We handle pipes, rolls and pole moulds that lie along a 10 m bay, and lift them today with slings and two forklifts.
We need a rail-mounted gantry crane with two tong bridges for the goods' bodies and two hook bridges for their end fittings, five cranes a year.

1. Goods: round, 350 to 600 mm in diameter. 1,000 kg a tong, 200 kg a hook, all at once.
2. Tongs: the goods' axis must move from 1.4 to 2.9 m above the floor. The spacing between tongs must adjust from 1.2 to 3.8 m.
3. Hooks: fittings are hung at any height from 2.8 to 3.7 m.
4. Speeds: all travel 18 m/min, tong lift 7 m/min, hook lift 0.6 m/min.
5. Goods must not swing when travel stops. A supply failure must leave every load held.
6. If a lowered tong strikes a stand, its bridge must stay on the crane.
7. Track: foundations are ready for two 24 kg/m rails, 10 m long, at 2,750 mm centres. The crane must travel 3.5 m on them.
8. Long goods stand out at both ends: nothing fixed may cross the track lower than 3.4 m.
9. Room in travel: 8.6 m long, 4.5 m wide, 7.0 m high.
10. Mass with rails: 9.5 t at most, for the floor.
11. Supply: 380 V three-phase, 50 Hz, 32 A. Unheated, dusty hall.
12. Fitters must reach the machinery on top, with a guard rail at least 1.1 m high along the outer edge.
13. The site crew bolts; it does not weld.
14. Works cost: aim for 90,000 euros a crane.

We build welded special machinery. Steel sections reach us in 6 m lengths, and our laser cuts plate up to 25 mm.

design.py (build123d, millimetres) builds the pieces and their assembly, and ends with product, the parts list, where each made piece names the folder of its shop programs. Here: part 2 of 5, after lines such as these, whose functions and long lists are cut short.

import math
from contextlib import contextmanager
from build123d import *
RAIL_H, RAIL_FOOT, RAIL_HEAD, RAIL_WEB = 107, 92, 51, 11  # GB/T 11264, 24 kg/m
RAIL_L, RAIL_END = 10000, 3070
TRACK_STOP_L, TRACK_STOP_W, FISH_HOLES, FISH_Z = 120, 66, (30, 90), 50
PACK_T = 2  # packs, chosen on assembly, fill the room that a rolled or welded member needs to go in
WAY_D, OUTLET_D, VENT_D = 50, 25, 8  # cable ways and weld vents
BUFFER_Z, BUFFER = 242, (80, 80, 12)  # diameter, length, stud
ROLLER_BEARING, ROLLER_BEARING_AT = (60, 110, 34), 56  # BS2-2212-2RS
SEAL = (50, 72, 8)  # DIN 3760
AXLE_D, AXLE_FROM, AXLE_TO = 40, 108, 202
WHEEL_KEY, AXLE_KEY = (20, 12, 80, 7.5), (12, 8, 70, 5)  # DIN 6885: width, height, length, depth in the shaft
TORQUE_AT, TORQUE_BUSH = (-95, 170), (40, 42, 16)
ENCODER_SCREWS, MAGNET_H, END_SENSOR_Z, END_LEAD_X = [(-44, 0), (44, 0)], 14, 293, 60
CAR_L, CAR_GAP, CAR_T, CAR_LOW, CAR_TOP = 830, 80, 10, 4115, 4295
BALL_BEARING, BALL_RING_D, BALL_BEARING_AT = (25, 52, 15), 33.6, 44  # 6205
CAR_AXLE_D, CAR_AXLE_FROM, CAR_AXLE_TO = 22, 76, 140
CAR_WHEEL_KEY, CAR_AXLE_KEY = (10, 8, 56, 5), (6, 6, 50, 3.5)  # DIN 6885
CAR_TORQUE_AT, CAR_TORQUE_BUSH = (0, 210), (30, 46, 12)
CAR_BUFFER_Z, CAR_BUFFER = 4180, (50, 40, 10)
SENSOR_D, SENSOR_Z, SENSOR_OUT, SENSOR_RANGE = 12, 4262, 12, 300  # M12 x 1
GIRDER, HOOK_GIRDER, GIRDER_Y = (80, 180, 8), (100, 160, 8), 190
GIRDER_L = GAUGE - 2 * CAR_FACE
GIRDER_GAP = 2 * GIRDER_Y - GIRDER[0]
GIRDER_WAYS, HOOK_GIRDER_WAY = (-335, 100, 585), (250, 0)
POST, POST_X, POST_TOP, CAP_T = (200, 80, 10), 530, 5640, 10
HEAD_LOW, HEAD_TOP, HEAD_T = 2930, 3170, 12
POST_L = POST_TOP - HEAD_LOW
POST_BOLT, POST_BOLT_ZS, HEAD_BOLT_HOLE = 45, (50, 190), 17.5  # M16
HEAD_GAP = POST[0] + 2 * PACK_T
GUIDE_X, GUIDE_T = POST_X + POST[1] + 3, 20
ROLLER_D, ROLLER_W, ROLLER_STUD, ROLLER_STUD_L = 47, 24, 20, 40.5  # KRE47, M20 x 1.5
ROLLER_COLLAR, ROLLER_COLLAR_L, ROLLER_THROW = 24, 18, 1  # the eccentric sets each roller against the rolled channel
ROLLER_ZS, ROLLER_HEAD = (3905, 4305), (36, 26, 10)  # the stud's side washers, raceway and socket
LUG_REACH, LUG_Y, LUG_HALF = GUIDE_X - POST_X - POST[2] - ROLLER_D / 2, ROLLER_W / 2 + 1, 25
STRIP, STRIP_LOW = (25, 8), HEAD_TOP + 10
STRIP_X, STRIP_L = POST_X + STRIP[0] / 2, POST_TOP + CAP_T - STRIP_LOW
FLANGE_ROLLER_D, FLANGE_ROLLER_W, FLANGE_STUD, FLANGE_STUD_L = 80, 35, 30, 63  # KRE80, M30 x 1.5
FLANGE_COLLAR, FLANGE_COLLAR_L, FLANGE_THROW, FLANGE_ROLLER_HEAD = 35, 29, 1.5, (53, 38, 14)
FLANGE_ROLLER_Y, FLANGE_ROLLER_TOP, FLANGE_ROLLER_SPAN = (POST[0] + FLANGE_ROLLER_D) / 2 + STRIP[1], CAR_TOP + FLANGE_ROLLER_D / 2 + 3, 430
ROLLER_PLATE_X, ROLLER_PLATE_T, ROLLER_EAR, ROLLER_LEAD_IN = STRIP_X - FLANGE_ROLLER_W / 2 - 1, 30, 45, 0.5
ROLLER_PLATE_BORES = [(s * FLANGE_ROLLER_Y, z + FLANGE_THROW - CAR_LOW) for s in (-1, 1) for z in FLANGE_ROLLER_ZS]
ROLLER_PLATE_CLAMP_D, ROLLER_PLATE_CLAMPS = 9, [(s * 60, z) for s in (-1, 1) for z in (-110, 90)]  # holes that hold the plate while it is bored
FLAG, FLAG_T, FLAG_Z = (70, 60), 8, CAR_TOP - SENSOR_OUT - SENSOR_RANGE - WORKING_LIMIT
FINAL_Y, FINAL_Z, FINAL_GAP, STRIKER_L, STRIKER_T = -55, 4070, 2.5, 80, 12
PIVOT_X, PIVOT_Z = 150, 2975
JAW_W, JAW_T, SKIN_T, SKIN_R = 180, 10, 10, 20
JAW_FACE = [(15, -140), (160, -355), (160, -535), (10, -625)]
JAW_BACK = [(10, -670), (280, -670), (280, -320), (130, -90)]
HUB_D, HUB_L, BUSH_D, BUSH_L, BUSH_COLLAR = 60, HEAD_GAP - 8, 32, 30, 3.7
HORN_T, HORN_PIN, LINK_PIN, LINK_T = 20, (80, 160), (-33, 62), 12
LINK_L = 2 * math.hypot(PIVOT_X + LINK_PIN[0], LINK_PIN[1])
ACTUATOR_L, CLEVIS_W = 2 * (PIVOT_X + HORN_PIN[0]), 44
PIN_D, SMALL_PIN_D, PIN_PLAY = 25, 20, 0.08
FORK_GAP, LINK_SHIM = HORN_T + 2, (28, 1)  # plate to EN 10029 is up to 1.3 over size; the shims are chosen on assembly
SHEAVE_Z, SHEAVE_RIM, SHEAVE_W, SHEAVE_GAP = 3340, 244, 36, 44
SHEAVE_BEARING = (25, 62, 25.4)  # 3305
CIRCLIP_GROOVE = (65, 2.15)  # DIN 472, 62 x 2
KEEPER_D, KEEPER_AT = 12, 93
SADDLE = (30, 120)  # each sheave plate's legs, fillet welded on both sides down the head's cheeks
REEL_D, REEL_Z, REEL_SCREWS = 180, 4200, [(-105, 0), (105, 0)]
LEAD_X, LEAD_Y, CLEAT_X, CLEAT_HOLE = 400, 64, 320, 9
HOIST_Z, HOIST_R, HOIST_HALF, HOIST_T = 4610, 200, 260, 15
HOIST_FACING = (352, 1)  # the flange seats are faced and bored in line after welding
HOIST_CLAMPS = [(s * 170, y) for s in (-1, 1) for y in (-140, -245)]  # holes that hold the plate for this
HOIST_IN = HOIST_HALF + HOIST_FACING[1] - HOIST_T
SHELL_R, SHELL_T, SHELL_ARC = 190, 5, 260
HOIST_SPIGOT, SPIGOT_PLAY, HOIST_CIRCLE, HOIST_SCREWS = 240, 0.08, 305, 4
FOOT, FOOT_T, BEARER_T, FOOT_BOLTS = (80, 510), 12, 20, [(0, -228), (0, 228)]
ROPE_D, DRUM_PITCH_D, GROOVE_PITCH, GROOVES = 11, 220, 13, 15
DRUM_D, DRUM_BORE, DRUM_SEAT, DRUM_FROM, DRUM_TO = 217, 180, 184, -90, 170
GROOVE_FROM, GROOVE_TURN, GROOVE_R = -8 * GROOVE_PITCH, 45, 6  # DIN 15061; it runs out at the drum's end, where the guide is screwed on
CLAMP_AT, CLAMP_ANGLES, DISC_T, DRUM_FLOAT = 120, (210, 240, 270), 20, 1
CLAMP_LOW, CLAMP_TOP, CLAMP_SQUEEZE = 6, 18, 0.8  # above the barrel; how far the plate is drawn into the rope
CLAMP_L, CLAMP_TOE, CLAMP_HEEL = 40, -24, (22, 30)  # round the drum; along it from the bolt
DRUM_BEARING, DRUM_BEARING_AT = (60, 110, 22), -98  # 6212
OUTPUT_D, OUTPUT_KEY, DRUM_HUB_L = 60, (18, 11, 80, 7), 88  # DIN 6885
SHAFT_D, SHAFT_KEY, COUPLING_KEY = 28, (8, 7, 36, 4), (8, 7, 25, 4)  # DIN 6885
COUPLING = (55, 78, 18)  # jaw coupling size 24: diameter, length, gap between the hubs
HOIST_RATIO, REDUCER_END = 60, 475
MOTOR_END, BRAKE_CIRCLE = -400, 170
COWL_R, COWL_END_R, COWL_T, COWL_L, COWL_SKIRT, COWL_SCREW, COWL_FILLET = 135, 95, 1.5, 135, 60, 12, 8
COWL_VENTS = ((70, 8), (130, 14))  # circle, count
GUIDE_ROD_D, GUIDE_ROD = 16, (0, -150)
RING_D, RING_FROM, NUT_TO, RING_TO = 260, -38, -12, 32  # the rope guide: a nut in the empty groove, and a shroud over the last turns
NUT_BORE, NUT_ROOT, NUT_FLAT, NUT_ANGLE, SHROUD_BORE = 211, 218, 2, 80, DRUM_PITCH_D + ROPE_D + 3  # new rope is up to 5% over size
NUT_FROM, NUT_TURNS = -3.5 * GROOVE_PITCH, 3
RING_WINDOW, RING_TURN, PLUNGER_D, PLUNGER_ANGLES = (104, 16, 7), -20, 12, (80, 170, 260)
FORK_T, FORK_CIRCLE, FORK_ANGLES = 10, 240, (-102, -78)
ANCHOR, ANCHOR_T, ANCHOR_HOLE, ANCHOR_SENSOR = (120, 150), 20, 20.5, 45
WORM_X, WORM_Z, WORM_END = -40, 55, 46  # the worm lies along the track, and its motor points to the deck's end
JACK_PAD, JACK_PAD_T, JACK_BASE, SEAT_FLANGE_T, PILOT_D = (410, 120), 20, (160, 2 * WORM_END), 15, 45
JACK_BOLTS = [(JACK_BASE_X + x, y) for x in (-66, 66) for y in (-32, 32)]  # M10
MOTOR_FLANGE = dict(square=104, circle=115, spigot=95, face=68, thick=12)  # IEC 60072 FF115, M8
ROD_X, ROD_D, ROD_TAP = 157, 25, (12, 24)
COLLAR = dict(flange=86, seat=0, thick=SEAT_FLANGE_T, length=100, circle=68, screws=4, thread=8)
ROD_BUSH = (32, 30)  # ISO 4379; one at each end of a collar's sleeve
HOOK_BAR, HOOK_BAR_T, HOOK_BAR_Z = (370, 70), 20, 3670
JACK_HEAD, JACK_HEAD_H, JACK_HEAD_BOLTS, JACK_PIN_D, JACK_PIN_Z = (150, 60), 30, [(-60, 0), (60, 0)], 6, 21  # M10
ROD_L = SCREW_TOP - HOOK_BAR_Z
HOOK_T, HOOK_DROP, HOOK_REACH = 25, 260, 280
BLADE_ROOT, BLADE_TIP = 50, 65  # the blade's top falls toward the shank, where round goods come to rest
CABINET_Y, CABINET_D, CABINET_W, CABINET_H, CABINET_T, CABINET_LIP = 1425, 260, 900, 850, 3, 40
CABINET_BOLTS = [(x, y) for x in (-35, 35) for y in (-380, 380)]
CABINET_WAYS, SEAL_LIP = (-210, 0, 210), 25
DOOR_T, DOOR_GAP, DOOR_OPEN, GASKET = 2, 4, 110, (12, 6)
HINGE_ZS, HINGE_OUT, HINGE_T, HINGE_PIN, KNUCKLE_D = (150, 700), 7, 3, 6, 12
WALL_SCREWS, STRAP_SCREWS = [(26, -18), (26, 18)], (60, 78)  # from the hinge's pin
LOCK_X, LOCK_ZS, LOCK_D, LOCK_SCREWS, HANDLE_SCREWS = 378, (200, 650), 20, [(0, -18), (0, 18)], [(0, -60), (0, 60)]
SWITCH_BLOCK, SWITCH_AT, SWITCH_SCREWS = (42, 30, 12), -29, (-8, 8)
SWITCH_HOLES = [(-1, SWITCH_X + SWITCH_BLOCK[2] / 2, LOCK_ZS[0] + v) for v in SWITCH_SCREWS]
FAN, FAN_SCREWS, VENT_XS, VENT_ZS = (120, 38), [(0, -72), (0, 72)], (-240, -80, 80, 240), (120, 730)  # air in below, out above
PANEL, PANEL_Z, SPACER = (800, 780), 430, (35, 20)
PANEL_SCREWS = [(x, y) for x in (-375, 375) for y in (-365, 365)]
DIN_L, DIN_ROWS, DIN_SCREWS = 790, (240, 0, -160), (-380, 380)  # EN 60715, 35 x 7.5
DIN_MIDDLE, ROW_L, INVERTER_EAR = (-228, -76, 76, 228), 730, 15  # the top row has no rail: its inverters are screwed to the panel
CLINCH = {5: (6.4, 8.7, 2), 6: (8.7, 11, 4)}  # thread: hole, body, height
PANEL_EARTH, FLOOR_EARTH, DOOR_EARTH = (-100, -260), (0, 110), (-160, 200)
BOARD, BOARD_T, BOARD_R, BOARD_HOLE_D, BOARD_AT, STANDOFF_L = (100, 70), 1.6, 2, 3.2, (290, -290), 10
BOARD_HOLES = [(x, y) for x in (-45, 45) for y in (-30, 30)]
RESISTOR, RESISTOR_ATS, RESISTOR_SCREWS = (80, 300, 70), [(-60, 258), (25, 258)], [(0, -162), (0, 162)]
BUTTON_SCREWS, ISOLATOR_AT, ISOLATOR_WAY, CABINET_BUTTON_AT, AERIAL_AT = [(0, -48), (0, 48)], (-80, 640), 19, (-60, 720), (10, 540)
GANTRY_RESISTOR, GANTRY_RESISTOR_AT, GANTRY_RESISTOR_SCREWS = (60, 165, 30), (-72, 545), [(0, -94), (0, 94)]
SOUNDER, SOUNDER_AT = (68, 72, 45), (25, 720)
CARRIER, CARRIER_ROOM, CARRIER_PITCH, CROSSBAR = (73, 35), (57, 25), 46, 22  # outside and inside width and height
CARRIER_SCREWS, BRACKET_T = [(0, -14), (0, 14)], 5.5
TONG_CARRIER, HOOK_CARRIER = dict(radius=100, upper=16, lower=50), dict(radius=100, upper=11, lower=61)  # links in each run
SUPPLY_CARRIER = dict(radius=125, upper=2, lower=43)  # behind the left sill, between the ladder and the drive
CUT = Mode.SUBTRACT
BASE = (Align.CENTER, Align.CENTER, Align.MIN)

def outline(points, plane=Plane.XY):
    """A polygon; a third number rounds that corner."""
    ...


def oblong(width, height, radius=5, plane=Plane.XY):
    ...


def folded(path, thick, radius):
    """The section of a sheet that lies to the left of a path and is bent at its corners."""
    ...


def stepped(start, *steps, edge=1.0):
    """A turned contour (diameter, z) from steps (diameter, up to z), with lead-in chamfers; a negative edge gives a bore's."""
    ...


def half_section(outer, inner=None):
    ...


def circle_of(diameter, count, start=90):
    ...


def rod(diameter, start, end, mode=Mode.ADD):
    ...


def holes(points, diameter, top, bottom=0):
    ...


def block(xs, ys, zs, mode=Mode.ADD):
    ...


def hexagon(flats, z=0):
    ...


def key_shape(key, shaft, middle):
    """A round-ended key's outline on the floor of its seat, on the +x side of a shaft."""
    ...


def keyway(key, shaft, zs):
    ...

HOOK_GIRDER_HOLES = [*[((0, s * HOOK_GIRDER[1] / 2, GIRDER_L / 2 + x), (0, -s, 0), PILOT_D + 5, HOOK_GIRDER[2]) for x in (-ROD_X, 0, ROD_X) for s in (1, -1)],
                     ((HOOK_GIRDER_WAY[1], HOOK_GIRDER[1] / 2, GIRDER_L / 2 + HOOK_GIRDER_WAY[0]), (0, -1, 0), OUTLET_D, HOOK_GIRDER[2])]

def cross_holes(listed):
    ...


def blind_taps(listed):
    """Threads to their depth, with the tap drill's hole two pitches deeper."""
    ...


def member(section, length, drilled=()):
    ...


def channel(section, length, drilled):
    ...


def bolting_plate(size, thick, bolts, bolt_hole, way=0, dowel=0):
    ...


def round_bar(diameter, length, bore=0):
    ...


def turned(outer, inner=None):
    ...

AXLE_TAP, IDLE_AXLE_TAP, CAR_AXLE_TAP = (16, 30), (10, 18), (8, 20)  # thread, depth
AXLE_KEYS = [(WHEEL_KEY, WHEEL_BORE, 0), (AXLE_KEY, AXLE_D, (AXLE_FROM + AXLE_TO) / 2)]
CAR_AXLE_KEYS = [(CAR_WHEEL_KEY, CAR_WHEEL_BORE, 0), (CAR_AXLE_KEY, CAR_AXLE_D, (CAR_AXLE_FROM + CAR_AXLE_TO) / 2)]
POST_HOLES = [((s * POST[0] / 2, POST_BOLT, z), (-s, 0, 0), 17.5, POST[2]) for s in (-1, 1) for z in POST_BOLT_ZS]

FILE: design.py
def make_roller_plate():
    """Its waist fits between the girders; four ears carry the flange rollers, and the guide web's lugs reach in between them."""
    waist, inner, outer, neck = GIRDER_GAP / 2, FLANGE_ROLLER_Y - ROLLER_EAR, FLANGE_ROLLER_Y + ROLLER_EAR, GIRDER[1] + 5
    (_, low), (_, high) = ROLLER_PLATE_BORES[:2]
    side = [(inner, ROLLER_ZS[0] + LUG_HALF + 10 - CAR_LOW, 30), (inner, low - ROLLER_EAR, 40), (outer, low - ROLLER_EAR, 40), (outer, low + ROLLER_EAR, 40), (waist, -80, 40),
            (waist, neck, 15), (outer, neck, 25), (outer, high + ROLLER_EAR, 40), (inner, high + ROLLER_EAR, 40), (inner, ROLLER_ZS[1] - LUG_HALF - 10 - CAR_LOW, 70)]
    with BuildPart() as part:
        extrude(outline(side + [(-p[0], *p[1:]) for p in side[::-1]]), ROLLER_PLATE_T)
        with Locations(*[(x, y, ROLLER_PLATE_T) for x, y in ROLLER_PLATE_BORES]):
            CounterSinkHole(FLANGE_COLLAR / 2, FLANGE_COLLAR / 2 + ROLLER_LEAD_IN, counter_sink_angle=90)
        holes(ROLLER_PLATE_CLAMPS, ROLLER_PLATE_CLAMP_D, ROLLER_PLATE_T)
    return part.part


def make_rope_anchor():
    with BuildPart() as part:
        extrude(oblong(*ANCHOR, 10, Plane((0, ANCHOR[1] / 2 - 45, 0))), ANCHOR_T)
        holes([(0, 0)], ANCHOR_HOLE, ANCHOR_T)
        holes([(ANCHOR_SENSOR, 0)], SENSOR_D, ANCHOR_T)
    return part.part


def make_post():
    return channel(POST, POST_L, POST_HOLES)


def make_wear_strip():
    with BuildPart() as part:
        Box(*STRIP, STRIP_L, align=BASE)
    return part.part


def make_post_pack():
    high = HEAD_TOP - HEAD_LOW
    with BuildPart() as part:
        extrude(oblong(2 * (POST[1] - POST_BOLT), high, 3, Plane((0, high / 2, 0))), PACK_T)
        holes([(0, z) for z in POST_BOLT_ZS], 18, PACK_T)
    return part.part


def make_limit_flag():
    with BuildPart() as part:
        extrude(oblong(*FLAG), FLAG_T)
    return part.part


def make_limit_striker():
    reach = GUIDE_X - SENSOR_OUT - FINAL_GAP - POST_X - POST[2]
    with BuildPart() as part:
        extrude(outline([(0, -STRIKER_L), (reach, -STRIKER_L, 3), (reach, 0, 3), (0, 0)]), STRIKER_T)
    return part.part


def make_post_cap():
    reach = GUIDE_X + GUIDE_T - POST_X  # lands on the guide plate
    with BuildPart() as part:
        extrude(oblong(POST[0], reach, 3, Plane((0, reach / 2, 0))), CAP_T)
    return part.part


def make_head_cheek():
    high = HEAD_TOP - HEAD_LOW
    with BuildPart() as part:
        extrude(oblong(2 * (GUIDE_X + GUIDE_T), high, 3, Plane((0, high / 2, 0))), HEAD_T)
        holes([(s * (POST_X + POST_BOLT), z) for s in (-1, 1) for z in POST_BOLT_ZS], HEAD_BOLT_HOLE, HEAD_T)
        holes([(s * PIVOT_X, PIVOT_Z - HEAD_LOW) for s in (-1, 1)], PIN_D, HEAD_T)
        holes([(CLEAT_X, PIVOT_Z + HORN_PIN[1] - HEAD_LOW)], CLEAT_HOLE, HEAD_T)
    return part.part


def make_sheave_plate():
    foot, inner, shoulder = HEAD_TOP - SHEAVE_Z, HEAD_GAP / 2 + HEAD_T, FLAG_Z - FLAG_T - SHEAVE_Z
    outer, toe = inner + SADDLE[0], foot - SADDLE[1]
    side = [(70, foot + 35, 10), (92, foot), (inner, foot), (inner, toe), (outer - 15, toe, 5), (outer, foot, 30), (outer, shoulder, 3), (70, shoulder, 10), (45, 60, 30)]
    with BuildPart() as part:
        extrude(outline(side + [(-p[0], *p[1:]) for p in side[::-1]]), HEAD_T)
        holes([(0, 0)], PIN_D, HEAD_T)
    return part.part


def make_rope_keeper():
    return round_bar(KEEPER_D, SHEAVE_GAP)


SHEAVE_ROOT = DRUM_PITCH_D - ROPE_D
SHEAVE_GROOVE_R, SHEAVE_MOUTH = 6, 22
SHEAVE_CONTOURS = (stepped(-SHEAVE_W / 2, (SHEAVE_RIM, SHEAVE_W / 2)),
                   stepped(-SHEAVE_W / 2, (SHEAVE_BEARING[1] - 7, -SHEAVE_BEARING[2] / 2), (SHEAVE_BEARING[1] - 0.02, SHEAVE_W / 2), edge=-0.5))
SPACER_L = (SHEAVE_GAP - SHEAVE_BEARING[2]) / 2 - 0.25
SHEAVE_SPACER = stepped(0, (32, SPACER_L), edge=0.3), stepped(0, (PIN_D + 0.3, SPACER_L), edge=-0.3)
HUB_CONTOURS = stepped(-HUB_L / 2, (HUB_D, HUB_L / 2)), stepped(-HUB_L / 2, (BUSH_D, HUB_L / 2), edge=-0.5)
NIPPLE_TAP = [((0, HUB_D / 2, 45), (0, -1, 0), 6, (HUB_D - BUSH_D) / 2 + 2)]
# The bush's bore closes by its interference when it is pressed in
BUSH_CONTOURS = stepped(-BUSH_L, (BUSH_D + 0.08, 0), (44, BUSH_COLLAR), edge=0.5), stepped(-BUSH_L, (PIN_D + 0.08, BUSH_COLLAR), edge=-0.5)


def make_sheave():
    centre = SHEAVE_ROOT / 2 + SHEAVE_GROOVE_R
    with BuildPart() as part:
        revolve(half_section(*SHEAVE_CONTOURS), Axis.Z)
        with BuildSketch(Plane.XZ):
            with BuildLine():
                Polyline((centre, -SHEAVE_GROOVE_R), (SHEAVE_RIM / 2, -SHEAVE_MOUTH / 2), (SHEAVE_RIM / 2, SHEAVE_MOUTH / 2), (centre, SHEAVE_GROOVE_R))
                ThreePointArc((centre, SHEAVE_GROOVE_R), (SHEAVE_ROOT / 2, 0), (centre, -SHEAVE_GROOVE_R))
            make_face()
        revolve(axis=Axis.Z, mode=CUT)
        holes([(0, 0)], CIRCLIP_GROOVE[0], SHEAVE_BEARING[2] / 2 + CIRCLIP_GROOVE[1], SHEAVE_BEARING[2] / 2)
    return part.part


def make_sheave_spacer():
    return turned(*SHEAVE_SPACER)


def make_jaw_side():
    knee, heel = JAW_BACK[2], JAW_BACK[1]
    with BuildPart() as part:
        extrude(outline([(-50, 50, 40), (-50, -25, 20), (-5, -47, 15), (-5, -110, 30), (*JAW_FACE[1], SKIN_R), (*JAW_FACE[2], SKIN_R), JAW_FACE[3], JAW_BACK[0],
                         (*heel, SKIN_R + SKIN_T), (*knee, SKIN_R + SKIN_T), (39, 50, 40)]), JAW_T)
        holes([(0, 0)], HUB_D + 0.4, JAW_T)
    return part.part


def make_jaw_face():
    with BuildPart() as part:
        extrude(folded(JAW_FACE, SKIN_T, SKIN_R), JAW_W - 2 * JAW_T)
    return part.part


def make_jaw_back():
    with BuildPart() as part:
        extrude(folded(JAW_BACK, SKIN_T, SKIN_R), JAW_W - 2 * JAW_T)
    return part.part


def make_jaw_hub():
    with BuildPart() as part:
        revolve(half_section(*HUB_CONTOURS), Axis.Z)
        cross_holes(NIPPLE_TAP)
    return part.part


def make_jaw_bush():
    return turned(*BUSH_CONTOURS)


def make_jaw_horn():
    with BuildPart() as part:
        extrude(outline([(-60, -90, 25), (20, -90, 25), (60, -20, 40), (110, 186, 24), (56, 186, 20), (48, 112, 20), (-60, 88, 25)]), HORN_T)
        holes([(0, 0)], HUB_D + 0.4, HORN_T)
        holes([HORN_PIN, LINK_PIN, (LINK_PIN[0], -LINK_PIN[1])], SMALL_PIN_D, HORN_T)
    return part.part


def make_cross_link():
    with BuildPart() as part:
        with BuildSketch():
            SlotCenterToCenter(LINK_L, 46)
        extrude(amount=LINK_T)
        holes([(-LINK_L / 2, 0), (LINK_L / 2, 0)], SMALL_PIN_D, LINK_T)
    return part.part


# Shoulder pins: (diameter, grip, thread, thread's length, play); the lock nut seats on the shoulder and leaves end play
PIVOT_PIN = (PIN_D, HEAD_GAP + 2 * HEAD_T + 0.3, 20, 28, PIN_PLAY)
SHEAVE_PIN = (PIN_D, SHEAVE_GAP + 2 * HEAD_T + 0.3, 20, 28, 0.03)
CLEVIS_PIN = (SMALL_PIN_D, CLEVIS_W + 0.3, 16, 24, PIN_PLAY)
CROSS_LINK_PIN = (SMALL_PIN_D, HORN_T + LINK_T + 2 * LINK_SHIM[1] + 0.6, 16, 24, PIN_PLAY)
PIN_HEAD, RELIEF_W, PIN_FLATS = 8, 4, {PIN_D: 30, SMALL_PIN_D: 24}  # spanner flats, ISO 272


def pin_contour(diameter, grip, thread, length, play):
    return stepped(-PIN_HEAD, (diameter + 9, 0), (diameter - play, grip), (thread, grip + length), edge=0.8)


def shoulder_pin(diameter, grip, thread, length, play):
    with BuildPart() as part:
        revolve(half_section(pin_contour(diameter, grip, thread, length, play)), Axis.Z)
        revolve(half_section([(thread, grip), (thread, grip + RELIEF_W)], [(0.8 * thread, grip), (0.8 * thread, grip + RELIEF_W)]), Axis.Z, mode=CUT)
        for s in (-1, 1):
            block((-diameter, diameter), (s * PIN_FLATS[diameter] / 2, s * diameter), (-PIN_HEAD, 0), CUT)
    return part.part


def make_pivot_pin():
    return shoulder_pin(*PIVOT_PIN)


def make_sheave_pin():
    return shoulder_pin(*SHEAVE_PIN)


def make_clevis_pin():
    return shoulder_pin(*CLEVIS_PIN)


def make_link_pin():
    return shoulder_pin(*CROSS_LINK_PIN)


# ======== Hoist

DRUM_CONTOURS = (stepped(DRUM_FROM, (DRUM_D, DRUM_TO)),
                 stepped(DRUM_FROM, (DRUM_SEAT, DRUM_FROM + DISC_T), (DRUM_BORE, DRUM_TO - DISC_T), (DRUM_SEAT, DRUM_TO), edge=-0.5))
HUB_FROM = DRUM_TO - DISC_T
DRUM_HUB = stepped(HUB_FROM, (DRUM_SEAT - 0.1, DRUM_TO + 8), (100, HUB_FROM + DRUM_HUB_L), edge=0.5), stepped(HUB_FROM, (OUTPUT_D + 0.05, HUB_FROM + DRUM_HUB_L), edge=-1)
DRUM_DISC = (stepped(DRUM_BEARING_AT, (DRUM_SEAT - 0.1, DRUM_FROM + DISC_T), edge=0.5),
             stepped(DRUM_BEARING_AT, (DRUM_BEARING[1] - 0.03, DRUM_BEARING_AT + DRUM_BEARING[2]), (DRUM_BEARING[1] - 10, DRUM_FROM + DISC_T), edge=-0.5))
DRUM_TAP = [((x * DRUM_D / 2, y * DRUM_D / 2, CLAMP_AT), (-x, -y, 0), 12, (DRUM_D - DRUM_BORE) / 2 + 1) for angle in CLAMP_ANGLES for x, y in circle_of(2, 1, angle)]
RING_CONTOURS = stepped(RING_FROM, (RING_D, RING_TO)), stepped(RING_FROM, (NUT_BORE, NUT_TO), (SHROUD_BORE, RING_TO), edge=-1)
PLUNGER_TAPS = [((x * RING_D / 2, y * RING_D / 2, GROOVE_PITCH * angle / 360), (-x, -y, 0), PLUNGER_D, (RING_D - SHROUD_BORE) / 2 + 1) for angle in PLUNGER_ANGLES for x, y in circle_of(2, 1, angle)]
FORK_SCREWS = [spot for angle in FORK_ANGLES for spot in circle_of(FORK_CIRCLE, 1, angle)]
FORK_TAPS = [((*spot, RING_FROM), (0, 0, 1), 8, 17) for angle in FORK_ANGLES for spot in circle_of(FORK_CIRCLE, 1, angle - RING_TURN)]
COWL_PATH = [(10, 0), (COWL_END_R, 0), (COWL_R, COWL_L - COWL_SKIRT), (COWL_R, COWL_L)]
COWL_HOLES = [*[((x, y, -COWL_T), (0, 0, 1), 10, COWL_T) for ring in COWL_VENTS for x, y in circle_of(*ring)],
              *[((x * (COWL_R + COWL_T), y * (COWL_R + COWL_T), COWL_L - COWL_SCREW), (-x, -y, 0), 6.6, 2 * COWL_T) for x, y in circle_of(2, 3)]]


def make_hoist_end_plate():
    drop = HOIST_Z - CAR_TOP - BEARER_T - FOOT_T
    with BuildPart() as part:
        with BuildSketch():
            with BuildLine():
                Polyline((-HOIST_R, 0), (-HOIST_R, -drop), (HOIST_R, -drop), (HOIST_R, 0))
                ThreePointArc((HOIST_R, 0), (0, HOIST_R), (-HOIST_R, 0))
            make_face()
        extrude(amount=HOIST_T)
        holes([(0, 0)], HOIST_SPIGOT, HOIST_T)
        holes(circle_of(HOIST_CIRCLE, HOIST_SCREWS, 45), 10, HOIST_T)
        holes([GUIDE_ROD], GUIDE_ROD_D + 0.5, HOIST_T)
        holes(HOIST_CLAMPS, 9, HOIST_T)
        holes([(0, 0)], HOIST_FACING[0], HOIST_T, HOIST_T - HOIST_FACING[1])
    return part.part


def make_hoist_foot():
    return bolting_plate(FOOT, FOOT_T, FOOT_BOLTS, 18)


def make_hoist_shell():
    with BuildPart() as part:
        revolve(outline([(SHELL_R - SHELL_T, -HOIST_IN), (SHELL_R, -HOIST_IN), (SHELL_R, HOIST_IN), (SHELL_R - SHELL_T, HOIST_IN)], Plane.XZ), Axis.Z, SHELL_ARC)
    return part.part


def helical_cut(section, start, turns):
    turn = Solid.sweep(section.face(), Wire([Edge.make_helix(GROOVE_PITCH, GROOVE_PITCH, DRUM_PITCH_D / 2)]), is_frenet=True)
    for k in range(turns):
        add(Pos(0, 0, k * GROOVE_PITCH) * start * turn, mode=CUT)


def make_drum():
    centre, start = SHEAVE_ROOT / 2 + GROOVE_R, Pos(0, 0, GROOVE_FROM + GROOVE_PITCH * GROOVE_TURN / 360) * Rot(0, 0, GROOVE_TURN)
    with BuildSketch(Plane.XZ) as groove:
        with Locations((centre, 0)):
            Circle(GROOVE_R)
    with BuildPart() as part:
        revolve(half_section(*DRUM_CONTOURS), Axis.Z)
        helical_cut(groove.sketch, start, GROOVES)
        with Locations(start * Pos(centre, 0, GROOVES * GROOVE_PITCH)):
            Sphere(GROOVE_R + 0.02, mode=CUT)
        cross_holes(DRUM_TAP)
    return part.part


def make_drum_hub():
    with BuildPart() as part:
        revolve(half_section(*DRUM_HUB), Axis.Z)
        keyway(OUTPUT_KEY, OUTPUT_D, (HUB_FROM, HUB_FROM + DRUM_HUB_L))
    return part.part


def make_drum_disc():
    return turned(*DRUM_DISC)


def make_rope_guide():
    """The window for the running rope faces +x."""
    root, depth = NUT_ROOT / 2, (NUT_ROOT - NUT_BORE) / 2 + 0.5
    mouth = NUT_FLAT / 2 + depth * math.tan(math.radians(NUT_ANGLE / 2))
    gap = outline([(root, -NUT_FLAT / 2), (root, NUT_FLAT / 2), (root - depth, mouth), (root - depth, -mouth)], Plane.XZ)
    with BuildPart() as part:
        revolve(half_section(*RING_CONTOURS), Axis.Z)
        helical_cut(gap, Pos(0, 0, NUT_FROM), NUT_TURNS)
        extrude(oblong(*RING_WINDOW, Plane.YZ), RING_D / 2, mode=CUT)
        cross_holes(PLUNGER_TAPS + FORK_TAPS + [(mouth, way, 6.8, depth + 5) for mouth, way, _, depth in FORK_TAPS])
    return part.part


def make_guide_fork():
    top, low, slot, rod_y = -DRUM_D / 2 - 1, GUIDE_ROD[1] - 16, GUIDE_ROD_D / 2 + 0.25, GUIDE_ROD[1]
    side = [(slot, rod_y + slot + 1, 5), (slot, low, 2), (24, low, 5), (40, top - 15, 5), (36, top + 5, 4), (12, top)]
    with BuildPart() as part:
        extrude(outline(side + [(-p[0], *p[1:]) for p in side[::-1]]), FORK_T)
        holes(FORK_SCREWS, 9, FORK_T)
    return part.part


def make_guide_rod():
    return round_bar(GUIDE_ROD_D, 2 * HOIST_HALF - 0.5)


def make_motor_cowl():
    with BuildPart() as part:
        revolve(Plane.XZ * folded(COWL_PATH[::-1], COWL_T, COWL_FILLET), Axis.Z)
        cross_holes(COWL_HOLES)
    return part.part


# ======== Hook bridge

JACK_SHAFT_D, JACK_SHAFT_L, JACK_KEY = 14, 30, (5, 5, 20, 3)  # DIN 6885
MOTOR_SCREWS = circle_of(MOTOR_FLANGE["circle"], 4, 45)
CAM_SWITCH, CAM_SWITCH_SCREWS, TANG = (48, 36), [(-15, 0), (15, 0)], (3, 5)  # it caps the worm's free end
JACK_TAPS = [*[((WORM_X + u, MOTOR_FLANGE["face"], WORM_Z + v), (0, -1, 0), 8, SEAT_FLANGE_T) for u, v in MOTOR_SCREWS],
             *[((WORM_X + u, -WORM_END, WORM_Z + v), (0, 1, 0), 5, 10) for u, v in CAM_SWITCH_SCREWS]]
COLLAR_SCREWS, COLLAR_LOW = circle_of(COLLAR["circle"], COLLAR["screws"], 45), COLLAR["thick"] - COLLAR["length"]
COLLAR_CONTOURS = stepped(COLLAR_LOW, (PILOT_D - 0.4, 0), (COLLAR["flange"], COLLAR["thick"])), stepped(COLLAR_LOW, (ROD_BUSH[0], COLLAR["thick"]), edge=-0.5)
JACK_PAD_TAPS = [((x, y, JACK_PAD_T), (0, 0, -1), d, 12.5) for spots, d in ((JACK_BOLTS, 10), ([(s * ROD_X + u, v) for s in (-1, 1) for u, v in COLLAR_SCREWS], COLLAR["thread"])) for x, y in spots]
HOOK_ROD_TAP = [((0, 0, 0), (0, 0, 1), *ROD_TAP)]


def make_hook_girder():
    return member(HOOK_GIRDER, GIRDER_L, HOOK_GIRDER_HOLES)


def make_jack_pad():
    with BuildPart() as part:
        extrude(oblong(*JACK_PAD, 10), JACK_PAD_T)
        holes([(x, 0) for x in (-ROD_X, 0, ROD_X)], PILOT_D, JACK_PAD_T)
        blind_taps(JACK_PAD_TAPS)
    return part.part

def make_rod_collar():
    with BuildPart() as part:
        revolve(half_section(*COLLAR_CONTOURS), Axis.Z)
        holes(COLLAR_SCREWS, COLLAR["thread"] + 1, COLLAR["thick"])
    return part.part


def make_hook_rod():
    with BuildPart() as part:
        Cylinder(ROD_D / 2, ROD_L, align=BASE)
        blind_taps(HOOK_ROD_TAP)
    return part.part


def make_hook_bar():
    with BuildPart() as part:
        extrude(oblong(*HOOK_BAR, 10), HOOK_BAR_T)
        holes([(-ROD_X, 0), (ROD_X, 0)], ROD_TAP[0] + 1.5, HOOK_BAR_T)
        holes(JACK_HEAD_BOLTS, 10, HOOK_BAR_T)
    return part.part


def make_hook():
    with BuildPart() as part:
        extrude(outline([(45, 0), (-45, 0), (-45, BLADE_ROOT - HOOK_DROP, 25), (35 - HOOK_REACH, BLADE_TIP - HOOK_DROP, 15), (30 - HOOK_REACH, 90 - HOOK_DROP, 8),
                         (-HOOK_REACH, 90 - HOOK_DROP, 8), (-HOOK_REACH, -HOOK_DROP, 25), (45, -HOOK_DROP, 45)]), HOOK_T)
    return part.part


# ======== Cabinet

WRAP_PATH = [(x * CABINET_D / 2, s * (CABINET_W / 2 - lip)) for x, s, lip in ((-1, -1, CABINET_LIP), (-1, -1, 0), (1, -1, 0), (1, 1, 0), (-1, 1, 0), (-1, 1, CABINET_LIP))]
WRAP_H = CABINET_H - 2 * CABINET_T
# Piece, side, place on that wall, screws, heights of its lead holes, lead's diameter, where along the row it ends
SIDE_FITTINGS = (("Isolator", -1, ISOLATOR_AT, BUTTON_SCREWS, (ISOLATOR_WAY, -ISOLATOR_WAY), 14, 348), ("Stop button", 1, CABINET_BUTTON_AT, BUTTON_SCREWS, (0,), 6, 348),
                 ("Braking resistor", 1, RESISTOR_ATS[0], RESISTOR_SCREWS, (0,), 8, 290), ("Braking resistor", 1, RESISTOR_ATS[1], RESISTOR_SCREWS, (0,), 8, 360),
                 ("Aerial", 1, AERIAL_AT, BUTTON_SCREWS, (0,), 5, 340), ("Gantry resistor", 1, GANTRY_RESISTOR_AT, GANTRY_RESISTOR_SCREWS, (0,), 8, 275),
                 ("Sounder", 1, SOUNDER_AT, BUTTON_SCREWS, (0,), 5, 357))
HINGE_X, HINGE_Y = -CABINET_D / 2 - DOOR_GAP - DOOR_T - HINGE_T, CABINET_W / 2 + HINGE_OUT
WALL_NUTS = [*[(s, x + u, z + v) for _, s, (x, z), screws, *_ in SIDE_FITTINGS for u, v in screws], *[(1, HINGE_X + u, z + v) for z in HINGE_ZS for u, v in WALL_SCREWS]]
WALL_WAYS = [(s, x, z + v) for _, s, (x, z), _, ways, *_ in SIDE_FITTINGS for v in ways]
WRAP_HOLES = [((x, s * CABINET_W / 2, z - CABINET_T), (0, -s, 0), d, CABINET_T) for spots, d in ((WALL_WAYS, OUTLET_D), (WALL_NUTS, CLINCH[5][0]), (SWITCH_HOLES, 5.5)) for s, x, z in spots]
DOOR_NUTS = [(u - HINGE_Y, z) for z in HINGE_ZS for u in STRAP_SCREWS]

# Switchgear: width, height, depth
MODULES = {"Hoist inverter": (100, 180, 170), "Travel inverter": (70, 170, 150), "Jack inverter": (70, 140, 130), "Breaker": (54, 86, 72), "Contactor": (45, 86, 95),
           "Safety relay": (45, 100, 115), "Power supply": (60, 124, 118), "Controller": (200, 100, 76), "Radio receiver": (70, 100, 60), "Terminal strip": (ROW_L, 56, 48),
           "Tong inverter": (45, 150, 110), "Branch breaker": (54, 86, 72)}
SWITCHGEAR = (["Hoist inverter"] * 2 + ["Travel inverter"] * 5 + ["Jack inverter"] * 2,
              ["Radio receiver", "Controller", "Safety relay", "Power supply"] + ["Tong inverter"] * 2 + ["Branch breaker"] * 2 + ["Contactor"] * 2 + ["Breaker"], ["Terminal strip"])


def row_of(pieces):
    """Each piece with its middle, evenly spaced along a row."""
    widths = [MODULES[piece][0] for piece in pieces]
    gap = (ROW_L - sum(widths)) / max(len(pieces) - 1, 1)
    return [(piece, sum(widths[:k]) + k * gap + (widths[k] - ROW_L) / 2) for k, piece in enumerate(pieces)]


def inverter_screws(height):
    return [(0, s * (height / 2 + INVERTER_EAR)) for s in (-1, 1)]


PANEL_NUTS = [*[(x, y) for x in DIN_SCREWS + DIN_MIDDLE for y in DIN_ROWS[1:]], *[(x, DIN_ROWS[0] + v) for piece, x in row_of(SWITCHGEAR[0]) for _, v in inverter_screws(MODULES[piece][1])]]


def make_cabinet_wrap():
    with BuildPart() as part:
        extrude(folded(WRAP_PATH, CABINET_T, CABINET_T), WRAP_H)
        cross_holes(WRAP_HOLES)
    return part.part


def make_cabinet_floor():
    with BuildPart() as part:
        extrude(oblong(CABINET_D, CABINET_W, 2 * CABINET_T), CABINET_T)
        holes(CABINET_BOLTS, 11, CABINET_T)
        holes([FLOOR_EARTH], 7, CABINET_T)
        holes([(0, y) for y in CABINET_WAYS], WAY_D + 20, CABINET_T)
    return part.part


def make_cabinet_roof():
    with BuildPart() as part:
        extrude(oblong(CABINET_D, CABINET_W, 2 * CABINET_T), CABINET_T)
    return part.part


def make_cabinet_lip():
    with BuildPart() as part:
        Box(CABINET_W - 2 * CABINET_LIP, SEAL_LIP, CABINET_T, align=BASE)
    return part.part


def make_cabinet_door():
    vents = [(x, z) for x in VENT_XS for z in VENT_ZS]
    with BuildPart() as part:
        extrude(oblong(CABINET_W - 10, CABINET_H - 4, 5, Plane((0, CABINET_H / 2, 0))), DOOR_T)
        holes(DOOR_NUTS, CLINCH[5][0], DOOR_T)
        holes([DOOR_EARTH], 6.6, DOOR_T)
        holes([(LOCK_X, z) for z in LOCK_ZS], LOCK_D + 0.5, DOOR_T)
        for spots, screws in ((vents, FAN_SCREWS), ([(LOCK_X, z) for z in LOCK_ZS], LOCK_SCREWS), ([(LOCK_X, CABINET_H / 2)], HANDLE_SCREWS)):
            holes([(x + u, z + v) for x, z in spots for u, v in screws], 5.5, DOOR_T)
        with BuildSketch():  # a filter mat covers each field of slots
            with Locations(*vents):
                with GridLocations(0, 16, 1, 7):
                    SlotOverall(FAN[0] - 14, 8)
        extrude(amount=DOOR_T, mode=CUT)
    return part.part


def make_mounting_panel():
    with BuildPart() as part:
        extrude(oblong(*PANEL), CABINET_T)
        holes(PANEL_SCREWS, 6.6, CABINET_T)
        holes(PANEL_NUTS, CLINCH[5][0], CABINET_T)
        holes([PANEL_EARTH], CLINCH[6][0], CABINET_T)
        holes([(BOARD_AT[0] + x, BOARD_AT[1] + y) for x, y in BOARD_HOLES], 3, CABINET_T)
    return part.part


def make_panel_spacer():
    return round_bar(*SPACER, 6)


def make_switch_block():
    wide, high, thick = SWITCH_BLOCK
    with BuildPart() as part:
        extrude(oblong(wide, high, 3, Plane((-wide / 2, 0, 0))), thick)
        holes([(SWITCH_AT, 0)], SENSOR_D, thick)
        blind_taps([((0, v, thick / 2), (-1, 0, 0), 5, 8) for v in SWITCH_SCREWS])
    return part.part


def make_fuse_board():
    with BuildPart() as part:
        extrude(oblong(*BOARD, BOARD_R), BOARD_T)
        holes(BOARD_HOLES, BOARD_HOLE_D, BOARD_T)
    return part.part


# ======== Bought parts

def make_floor_rail():
    side = [(RAIL_FOOT / 2, 0), (RAIL_FOOT / 2, 8), (RAIL_WEB / 2, 18, 6), (RAIL_WEB / 2, 78, 6), (RAIL_HEAD / 2, 83), (RAIL_HEAD / 2, RAIL_H, 9)]
    with BuildPart() as part:
        extrude(outline(side + [(-p[0], *p[1:]) for p in side[::-1]]), RAIL_L)
        cross_holes([((RAIL_HEAD / 2, FISH_Z, z), (-1, 0, 0), 17.5, RAIL_HEAD) for u in FISH_HOLES for z in (u, RAIL_L - u)])
    return part.part


def make_track_stop():
    with BuildPart() as part:
        extrude(outline([(0, 28), (TRACK_STOP_L, 28), (TRACK_STOP_L, 125), (20, END_SENSOR_Z + 17), (0, END_SENSOR_Z + 17)], Plane.YZ), TRACK_STOP_W / 2, both=True)
        add(Rot(-90, 0, 0) * Rot(0, 0, 180) * make_floor_rail(), mode=CUT)
        cross_holes([((TRACK_STOP_W / 2, y, FISH_Z), (-1, 0, 0), 17.5, TRACK_STOP_W) for y in FISH_HOLES])
    return part.part


def buffer(diameter, length, stud):
    return turned([(stud, -stud), (stud, 0), (diameter, 0), (diameter, length - 8), (diameter - 14, length)])


def make_gantry_buffer():
    return buffer(*BUFFER)


def make_bridge_buffer():
    return buffer(*CAR_BUFFER)


def raceway(bore, outside, width, play):
    land = bore + 0.32 * (outside - bore) + 2 * play
    return stepped(0, (land, width / 4 - play), (land + 0.3 * (outside - bore), 3 * width / 4 + play), (land, width), edge=0)


def inner_ring(bore, outside, width):
    return turned(raceway(bore, outside, width, 0), [(bore, 0), (bore, width)])


def outer_ring(bore, outside, width):
    return turned([(outside, 0), (outside, width)], raceway(bore, outside, width, 0.1))


def make_gantry_inner_ring():
    return inner_ring(*ROLLER_BEARING)


def make_gantry_outer_ring():
    return outer_ring(*ROLLER_BEARING)


def make_bridge_inner_ring():
    return round_bar(BALL_RING_D, BALL_BEARING[2], BALL_BEARING[0])


def make_bridge_outer_ring():
    return round_bar(*BALL_BEARING[1:], BALL_RING_D + 0.5)


def make_drum_inner_ring():
    return inner_ring(*DRUM_BEARING)


def make_drum_outer_ring():
    return outer_ring(*DRUM_BEARING)


def make_sheave_inner_ring():
    return inner_ring(*SHEAVE_BEARING)


def make_sheave_outer_ring():
    return outer_ring(*SHEAVE_BEARING)


def make_shaft_seal():
    bore, outside, width = SEAL
    return turned([(outside, 0), (outside, width)], [(outside - 4, 0), (outside - 4, width - 2), (bore + 5, width - 2), (bore + 4, 1), (bore, 1), (bore, 3), (bore + 2, width)])


def parallel_key(key, shaft, middle):
    with BuildPart() as part:  # tight in its P9 seat, sliding in the hub
        extrude(key_shape(key, shaft, middle), key[1])
    return part.part


def make_gantry_wheel_key():
    return parallel_key(*AXLE_KEYS[0])


def make_gantry_drive_key():
    return parallel_key(*AXLE_KEYS[1])


def make_bridge_wheel_key():
    return parallel_key(*CAR_AXLE_KEYS[0])


def make_bridge_drive_key():
    return parallel_key(*CAR_AXLE_KEYS[1])


def finned(diameter, count, z, y=0):
    """A motor frame's section with its cooling fins."""
    with BuildSketch(Plane((0, y, z))) as sketch:
        Circle(diameter / 2 - 9)
        with PolarLocations(diameter / 2 - 6, count):
            Rectangle(12, 4)
    return sketch.sketch


# Shaft-mounted gearmotors: gear case from, to; its half width and its depth under the axle; hollow shaft; motor's offset, diameter and length
GANTRY_DRIVE = dict(start=AXLE_FROM + 8, end=AXLE_TO + 12, half=88, drop=88, hollow=60, offset=100, motor=160, length=280)
BRIDGE_DRIVE = dict(start=CAR_AXLE_FROM + 4, end=CAR_AXLE_TO + 45, half=68, drop=90, hollow=36, offset=120, motor=140, length=280)


def gearmotor(ear, bush, start, end, half, drop, hollow, offset, motor, length):
    cowl, top = end + 0.55 * length, offset + motor / 2
    with BuildPart() as part:
        extrude(outline([(-half, -drop, 0.8 * half), (half, -drop, 0.8 * half), (half, top, 0.8 * half), (-half, top, 0.8 * half)], Plane.XY.offset(start)), end - start)
        chamfer(part.edges().group_by(Axis.Z)[-1], 4)
        with BuildSketch(Plane.XY.offset(start)):
            SlotCenterPoint((ear[0] / 2, (ear[1] + offset) / 2), ear, bush[0] + 16)
        extrude(amount=16)
        extrude(finned(motor - 4, 16, end - 4, offset), cowl - end + 4)
        with Locations((0, offset, cowl)):  # brake, encoder and fan under the cowl
            Cylinder(motor / 2, end + length - cowl, align=BASE)
        chamfer(part.edges().group_by(Axis.Z)[-1], 12)
        block((-38, 38), (top - 22, top + 28), (end + 25, end + 105))  # terminal box
        holes([(0, 0)], hollow + 0.2, end, start)
        holes([ear], bush[0], start + 16, start)
    return part.part


def hollow_shaft(outside, shaft, key, start, end, screw):
    with BuildPart() as part:
        rod(outside, (0, 0, start), (0, 0, end + 10))
        holes([(0, 0)], shaft, end + 1, start)
        keyway(key, shaft, (start, end))
        holes([(0, 0)], screw + 1, end + 10, end)
    return part.part


def make_gantry_gearmotor():
    return gearmotor(TORQUE_AT, TORQUE_BUSH, **GANTRY_DRIVE)


def make_gantry_output():
    return hollow_shaft(GANTRY_DRIVE["hollow"], AXLE_D, AXLE_KEY, AXLE_FROM, AXLE_TO, AXLE_TAP[0])


def make_bridge_gearmotor():
    return gearmotor(CAR_TORQUE_AT, CAR_TORQUE_BUSH, **BRIDGE_DRIVE)


def make_bridge_output():
    return hollow_shaft(BRIDGE_DRIVE["hollow"], CAR_AXLE_D, CAR_AXLE_KEY, CAR_AXLE_FROM, CAR_AXLE_TO, CAR_AXLE_TAP[0])


def make_gantry_torque_bush():
    return round_bar(*TORQUE_BUSH)


def make_bridge_torque_bush():
    return round_bar(*CAR_TORQUE_BUSH)


def make_encoder():
    with BuildPart() as part:
        revolve(half_section([(SEAL[1] - 0.1, -3), (SEAL[1] - 0.1, 0), (100, 0), (100, 3), (58, 3), (58, 38), (54, 40)], [(24, -3), (24, 2), (0, 2), (0, 40)]), Axis.Z)
        holes(ENCODER_SCREWS, 5.5, 3)
    return part.part


def make_bridge_encoder():
    pilot = BALL_BEARING[0] + 1.9
    with BuildPart() as part:
        revolve(half_section([(pilot, -3), (pilot, 0), (42, 0), (42, 40), (38, 42)]), Axis.Z)
        extrude(oblong(2 * ENCODER_SCREWS[1][0] + 14, 20, 8), 3)
        holes([(0, 0)], 22, 9, -3)
        holes(ENCODER_SCREWS, 5.5, 3)
    return part.part


def make_encoder_magnet():
    with BuildPart() as part:
        extrude(hexagon(17), MAGNET_H)
        rod(10, (0, 0, -12), (0, 0, 0))
    return part.part


def make_limit_sensor():
    with BuildPart() as part:
        rod(SENSOR_D, (0, 0, -30), (0, 0, SENSOR_OUT))
        extrude(hexagon(17), 4)
    return part.part


def make_final_limit_switch():
    return make_limit_sensor()


def eccentric_stud(stud, length, collar, collar_length, throw, width, head):
    washer, race, key = head
    with BuildPart() as part:
        revolve(half_section([(stud, -length), (stud, 0), (washer, 0), (washer, 3), (race, 3), (race, width - 1), (washer, width - 1), (washer, width + 2)]), Axis.Z)
        rod(collar - 0.03, (0, throw, -collar_length), (0, throw, 0))
        extrude(hexagon(key, width - 4), 6, mode=CUT)
    return part.part


def roller_ring(diameter, width, head):
    top, recess, bore = width + 1, head[0] + 0.4, head[1] + 0.1
    return turned([(diameter, 1), (diameter, top)], [(recess, 1), (recess, 3.1), (bore, 3.1), (bore, top - 2.1), (recess, top - 2.1), (recess, top)])


def make_roller_stud():
    return eccentric_stud(ROLLER_STUD, ROLLER_STUD_L, ROLLER_COLLAR, ROLLER_COLLAR_L, ROLLER_THROW, ROLLER_W, ROLLER_HEAD)


def make_guide_roller():
    return roller_ring(ROLLER_D, ROLLER_W, ROLLER_HEAD)


def make_flange_roller_stud():
    return eccentric_stud(FLANGE_STUD, FLANGE_STUD_L, FLANGE_COLLAR, FLANGE_COLLAR_L, FLANGE_THROW, FLANGE_ROLLER_W, FLANGE_ROLLER_HEAD)


def make_flange_roller():
    return roller_ring(FLANGE_ROLLER_D, FLANGE_ROLLER_W, FLANGE_ROLLER_HEAD)


def make_hoist_motor():
    nose = DRUM_BEARING_AT + DRUM_BEARING[2]
    with BuildPart() as part:
        revolve(half_section([(2 * COWL_R - 0.2, MOTOR_END), (2 * COWL_R - 0.2, MOTOR_END + 26), (240, MOTOR_END + 26), (240, -HOIST_HALF - 12), (330, -HOIST_HALF - 12), (330, -HOIST_HALF),
                              (HOIST_SPIGOT - SPIGOT_PLAY, -HOIST_HALF), (HOIST_SPIGOT - SPIGOT_PLAY, -HOIST_IN), (220, -HOIST_IN), (220, -150), (120, -112), (72, -112), (72, DRUM_BEARING_AT),
                              (DRUM_BEARING[0] - 0.02, DRUM_BEARING_AT), (DRUM_BEARING[0] - 0.02, nose)]), Axis.Z)
        extrude(finned(274, 24, MOTOR_END + 26), -MOTOR_END - HOIST_HALF - 38)
        block((110, GIRDER_Y + 20), (-55, 55), (GIRDER_WAYS[0] - 35, GIRDER_WAYS[0] + 50))  # terminal box
        holes(circle_of(HOIST_CIRCLE, HOIST_SCREWS, 45), 11, -HOIST_HALF, -HOIST_HALF - 12)
        holes([(0, 0)], 35.1, nose, MOTOR_END)
        holes([(0, 0)], 121, -160, MOTOR_END + 30)
        holes(circle_of(BRAKE_CIRCLE, 3), 8, MOTOR_END + 18, MOTOR_END)
        for x, y in circle_of(2, 3):
            rod(6, (x * COWL_R, y * COWL_R, MOTOR_END + COWL_SCREW), (x * (COWL_R - 14), y * (COWL_R - 14), MOTOR_END + COWL_SCREW), CUT)
    return part.part


def claws(diameter, count, start, span, z):
    with BuildSketch(Plane.XY.offset(z)) as sketch:
        for a, b in zip(circle_of(2 * diameter, count, start - span / 2), circle_of(2 * diameter, count, start + span / 2)):
            Polygon((a[0] / 10, a[1] / 10), a, b, (b[0] / 10, b[1] / 10), align=None)
        Circle(diameter / 2, mode=Mode.INTERSECT)
    return sketch.sketch


def coupling_hub(diameter, length, gap, bore, key):
    """One half of a jaw coupling; its claws still drive if the spider fails."""
    with BuildPart() as part:
        rod(diameter, (0, 0, gap / 2), (0, 0, length / 2))
        extrude(claws(diameter, 3, 30, 30, 1.5 - gap / 2), gap - 1.5)
        holes([(0, 0)], bore + 2.4, gap / 2, -gap / 2)
        holes([(0, 0)], bore, length / 2)
        keyway(key, bore, (gap / 2, length / 2))
    return part.part


def coupling_spider(diameter, length, gap, bore):
    with BuildPart() as part:
        extrude(claws(diameter - 1, 6, 0, 29.8, 0.1 - gap / 2), gap - 0.2)
        Cylinder(bore / 2 + 1, gap - 0.2)
        holes([(0, 0)], 0.7 * bore, gap, -gap)
    return part.part


def make_hoist_coupling():
    return coupling_hub(*COUPLING, SHAFT_D, COUPLING_KEY)


def make_hoist_spider():
    return coupling_spider(*COUPLING, SHAFT_D)


def make_hoist_rotor():
    _, length, gap = COUPLING
    with BuildPart() as part:
        revolve(half_section(stepped(MOTOR_END - 45, (SHAFT_D - 0.03, MOTOR_END), (35, MOTOR_END + 30.2), (120, -160.2), (35, -length / 2), (SHAFT_D - 0.03, -gap / 2 - 0.5))), Axis.Z)
        extrude(key_shape(COUPLING_KEY, SHAFT_D, -(length + gap) / 4), COUPLING_KEY[1])
        extrude(key_shape(SHAFT_KEY, SHAFT_D, MOTOR_END - 22), SHAFT_KEY[1])
    return part.part


def make_hoist_brake():
    with BuildPart() as part:  # coil body, armature plate and three distance sleeves
        revolve(half_section([(190, -58), (190, -22), (150, -22), (150, -21.4), (190, -21.4), (190, -12.4)], [(60, -58), (60, -12.4)]), Axis.Z)
        for x, y in circle_of(BRAKE_CIRCLE, 3):
            rod(15, (x, y, -22), (x, y, 0))
        holes(circle_of(BRAKE_CIRCLE, 3), 9, 0, -58)
    return part.part


def make_brake_disc():
    with BuildPart() as part:
        revolve(half_section([(50, -35), (50, -12.2), (148, -12.2), (148, -0.2)], [(SHAFT_D, -35), (SHAFT_D, -0.2)]), Axis.Z)
        keyway(SHAFT_KEY, SHAFT_D, (-35, 0))
    return part.part


def make_hoist_reducer():
    with BuildPart() as part:
        revolve(half_section([(HOIST_SPIGOT - SPIGOT_PLAY, HOIST_IN), (HOIST_SPIGOT - SPIGOT_PLAY, HOIST_HALF), (350, HOIST_HALF), (350, HOIST_HALF + 12), (340, HOIST_HALF + 12), (340, REDUCER_END - 60),
                              (350, REDUCER_END - 60), (350, REDUCER_END - 35), (300, REDUCER_END - 8), (130, REDUCER_END - 8), (120, REDUCER_END)],
                             [(75.1, HOIST_IN), (75.1, 280), (241, 280), (241, 350), (35.1, 350), (35.1, 400), (53, 400), (53, 430), (35.1, 430),
                              (35.1, REDUCER_END - 18), (SEAL[1], REDUCER_END - 18), (SEAL[1], REDUCER_END)]), Axis.Z)
        holes(circle_of(HOIST_CIRCLE, HOIST_SCREWS, 45), 11, HOIST_HALF + 12, HOIST_HALF)
        holes(circle_of(HOIST_CIRCLE + 24, HOIST_SCREWS, 45), 52, REDUCER_END, HOIST_HALF + 12)  # flutes for the driver
        holes(ENCODER_SCREWS, 5, REDUCER_END, REDUCER_END - 12)
    return part.part


def make_reducer_output():
    with BuildPart() as part:  # the last planet carrier with its hollow shaft
        revolve(half_section(stepped(HUB_FROM, (OUTPUT_D - 0.03, HUB_FROM + DRUM_HUB_L + DRUM_FLOAT), (75, 280.2), (240, 349.8)), [(35.6, HUB_FROM), (35.6, 349.8)]), Axis.Z)
        extrude(key_shape(OUTPUT_KEY, OUTPUT_D, HUB_FROM + DRUM_HUB_L / 2), OUTPUT_KEY[1])
    return part.part


def make_reducer_input():
    end, (_, length, gap) = REDUCER_END - MAGNET_H, COUPLING
    with BuildPart() as part:
        revolve(half_section(stepped(gap / 2 + 0.5, (SHAFT_D - 0.03, length / 2), (35, 400.2), (52, 429.8), (35, end))), Axis.Z)
        extrude(key_shape(COUPLING_KEY, SHAFT_D, (length + gap) / 4), COUPLING_KEY[1])
        holes([(0, 0)], 10, end, end - 16)
    return part.part


def make_rope_presser():
    nose = (DRUM_PITCH_D + ROPE_D - RING_D) / 2 - 0.3  # its sprung nose is pushed back 2 by the rope
    with BuildPart() as part:
        revolve(half_section([(5, nose), (8, nose + 1.5), (8, nose + 2), (PLUNGER_D, nose + 2), (PLUNGER_D, nose + 28)]), Axis.Z)
        extrude(hexagon(6, nose + 23), 5, mode=CUT)
    return part.part


def make_rope_clamp():
    """Its groove lies on the rope at one side of the bolt, and its heel on the barrel at the other.

    Three bolts at 40 N m press the rope with 33 kN and hold 6.6 kN; the dead turns leave 1.2 kN at the most.
    """
    with BuildPart() as part:
        block((-CLAMP_L / 2, CLAMP_L / 2), (CLAMP_TOE, CLAMP_HEEL[1]), (CLAMP_LOW, CLAMP_TOP))
        block((-CLAMP_L / 2, CLAMP_L / 2), CLAMP_HEEL, (-CLAMP_LOW, CLAMP_LOW))
        rod(DRUM_D, (0, CLAMP_TOE, -DRUM_D / 2), (0, CLAMP_HEEL[1], -DRUM_D / 2), CUT)
        with Locations(Plane((0, -GROOVE_PITCH, -DRUM_D / 2), z_dir=(0, 1, 0), x_dir=(0, 0, -1))):
            Torus(DRUM_D / 2 + ROPE_D - CLAMP_SQUEEZE - GROOVE_R, GROOVE_R, mode=CUT)
        holes([(0, 0)], 13, CLAMP_TOP)
    return part.part


def make_rope_terminal():
    return turned([(14, -130), (20, -120), (20, 70)])


def make_load_cell():
    return round_bar(44, 20, 20.2)


def clevis(x, toward):
    """A fork round the pin at x, whose root lies 42 along the actuator."""
    extrude(outline([(x - toward * 20, -20, 15), (x + toward * 52, -20), (x + toward * 52, 20), (x - toward * 20, 20, 15)]), CLEVIS_W / 2, both=True)
    block((x - toward * 20, x + toward * 42), (-20, 20), (-FORK_GAP / 2, FORK_GAP / 2), CUT)
    holes([(x, 0)], SMALL_PIN_D, CLEVIS_W / 2, -CLEVIS_W / 2)


def make_tong_actuator():
    with BuildPart() as part:
        clevis(0, 1)
        extrude(oblong(62, 126, 25, Plane((52, 0, 32), x_dir=(0, 1, 0), z_dir=(1, 0, 0))), 50)
        rod(56, (102, 0, 0), (312, 0, 0))
        rod(60, (102, 0, LEAD_Y), (260, 0, LEAD_Y))
        rod(35.1, (62, 0, 0), (312, 0, 0), CUT)
    return part.part


def make_actuator_rod():
    with BuildPart() as part:
        clevis(ACTUATOR_L, -1)
        rod(35, (158, 0, 0), (ACTUATOR_L - 52, 0, 0))
    return part.part


def make_cable_reel():
    with BuildPart() as part:  # spring and drum in the case, slip rings under the cap
        revolve(half_section(stepped(0, (REEL_D, 85), (80, 125), edge=5)), Axis.Z)
        extrude(oblong(2 * REEL_SCREWS[1][0] + 20, 40), 3)
        holes(REEL_SCREWS, 6.6, 3)
    return part.part


def make_cable_cleat():
    reach = HEAD_GAP / 2 - LEAD_Y
    with BuildPart() as part:
        extrude(oblong(24, 30, 3), reach + 12)
        rod(10.2, (-12, 0, reach), (12, 0, reach), CUT)
        holes([(0, 0)], 8, 18)
    return part.part


LINK_W = (CARRIER[0] + CARRIER_ROOM[0]) / 2


def link_gaps(places, width):
    """Between two links: the opening between their crossbars, and the seam in the side plates."""
    with Locations(*places):
        Box(CARRIER_PITCH - CROSSBAR, CARRIER_ROOM[0], CARRIER[1] + 6, mode=CUT)
        with Locations((0, -width / 2, 0), (0, width / 2, 0)):
            Box(3, 3, CARRIER[1] + 6, mode=CUT)


def end_plate(links, zs, hole):
    x = -(links + 0.5) * CARRIER_PITCH
    block((x - CARRIER_PITCH / 2, x + CROSSBAR / 2), (-LINK_W / 2, LINK_W / 2), zs)
    holes([(x + u, v) for u, v in CARRIER_SCREWS], hole, zs[1], zs[0])


def lower_run(radius, upper, lower):
    length, middle = (lower + 1) * CARRIER_PITCH, CARRIER[1] / 2
    with BuildPart() as part:
        with Locations((-length / 2, 0, middle)):
            Box(length, LINK_W, CARRIER[1])
            Box(length, *CARRIER_ROOM, mode=CUT)
        link_gaps([(-k * CARRIER_PITCH, 0, middle) for k in range(lower + 1)], LINK_W)
        with Locations((CARRIER_PITCH / 2 - length, 0, middle)):  # the end bracket is open above
            Box(CARRIER_PITCH, CARRIER_ROOM[0], CARRIER[1], mode=CUT)
        end_plate(lower, (0, BRACKET_T), 5.5)
    return part.part


def upper_run(radius, upper, lower):
    length, middle = (upper + 1) * CARRIER_PITCH, CARRIER[1] / 2
    top = middle + 2 * radius
    with BuildPart() as part:
        with BuildSketch(Plane((0, 0, top), x_dir=(0, 1, 0), z_dir=(1, 0, 0))) as section:
            Rectangle(*CARRIER)
            Rectangle(*CARRIER_ROOM, mode=CUT)
        revolve(axis=Axis((0, 0, middle + radius), (0, 1, 0)), revolution_arc=180)
        extrude(section.sketch, -length)
        bent = round(math.pi * radius / CARRIER_PITCH)
        link_gaps([Pos(-k * CARRIER_PITCH, 0, top) for k in range(upper + 1)] + [Pos(0, 0, middle + radius) * Rot(0, 180 * k / bent, 0) * Pos(0, 0, radius) for k in range(1, bent)], CARRIER[0])
        block((0, 2 * radius), (-LINK_W / 2 - 0.5, LINK_W / 2 + 0.5), (0, CARRIER[1] + 1), CUT)
        block((0, 2 * radius), (-CARRIER[0], CARRIER[0]), (0, 1), CUT)
        end_plate(upper, (top + middle - BRACKET_T, top + middle), 5)
    return part.part


def make_tong_carrier_run():
    return lower_run(**TONG_CARRIER)


def make_tong_carrier_bend():
    return upper_run(**TONG_CARRIER)


def make_hook_carrier_run():
    return lower_run(**HOOK_CARRIER)


def make_hook_carrier_bend():
    return upper_run(**HOOK_CARRIER)


def make_supply_carrier_run():
    return lower_run(**SUPPLY_CARRIER)


def make_supply_carrier_bend():
    return upper_run(**SUPPLY_CARRIER)
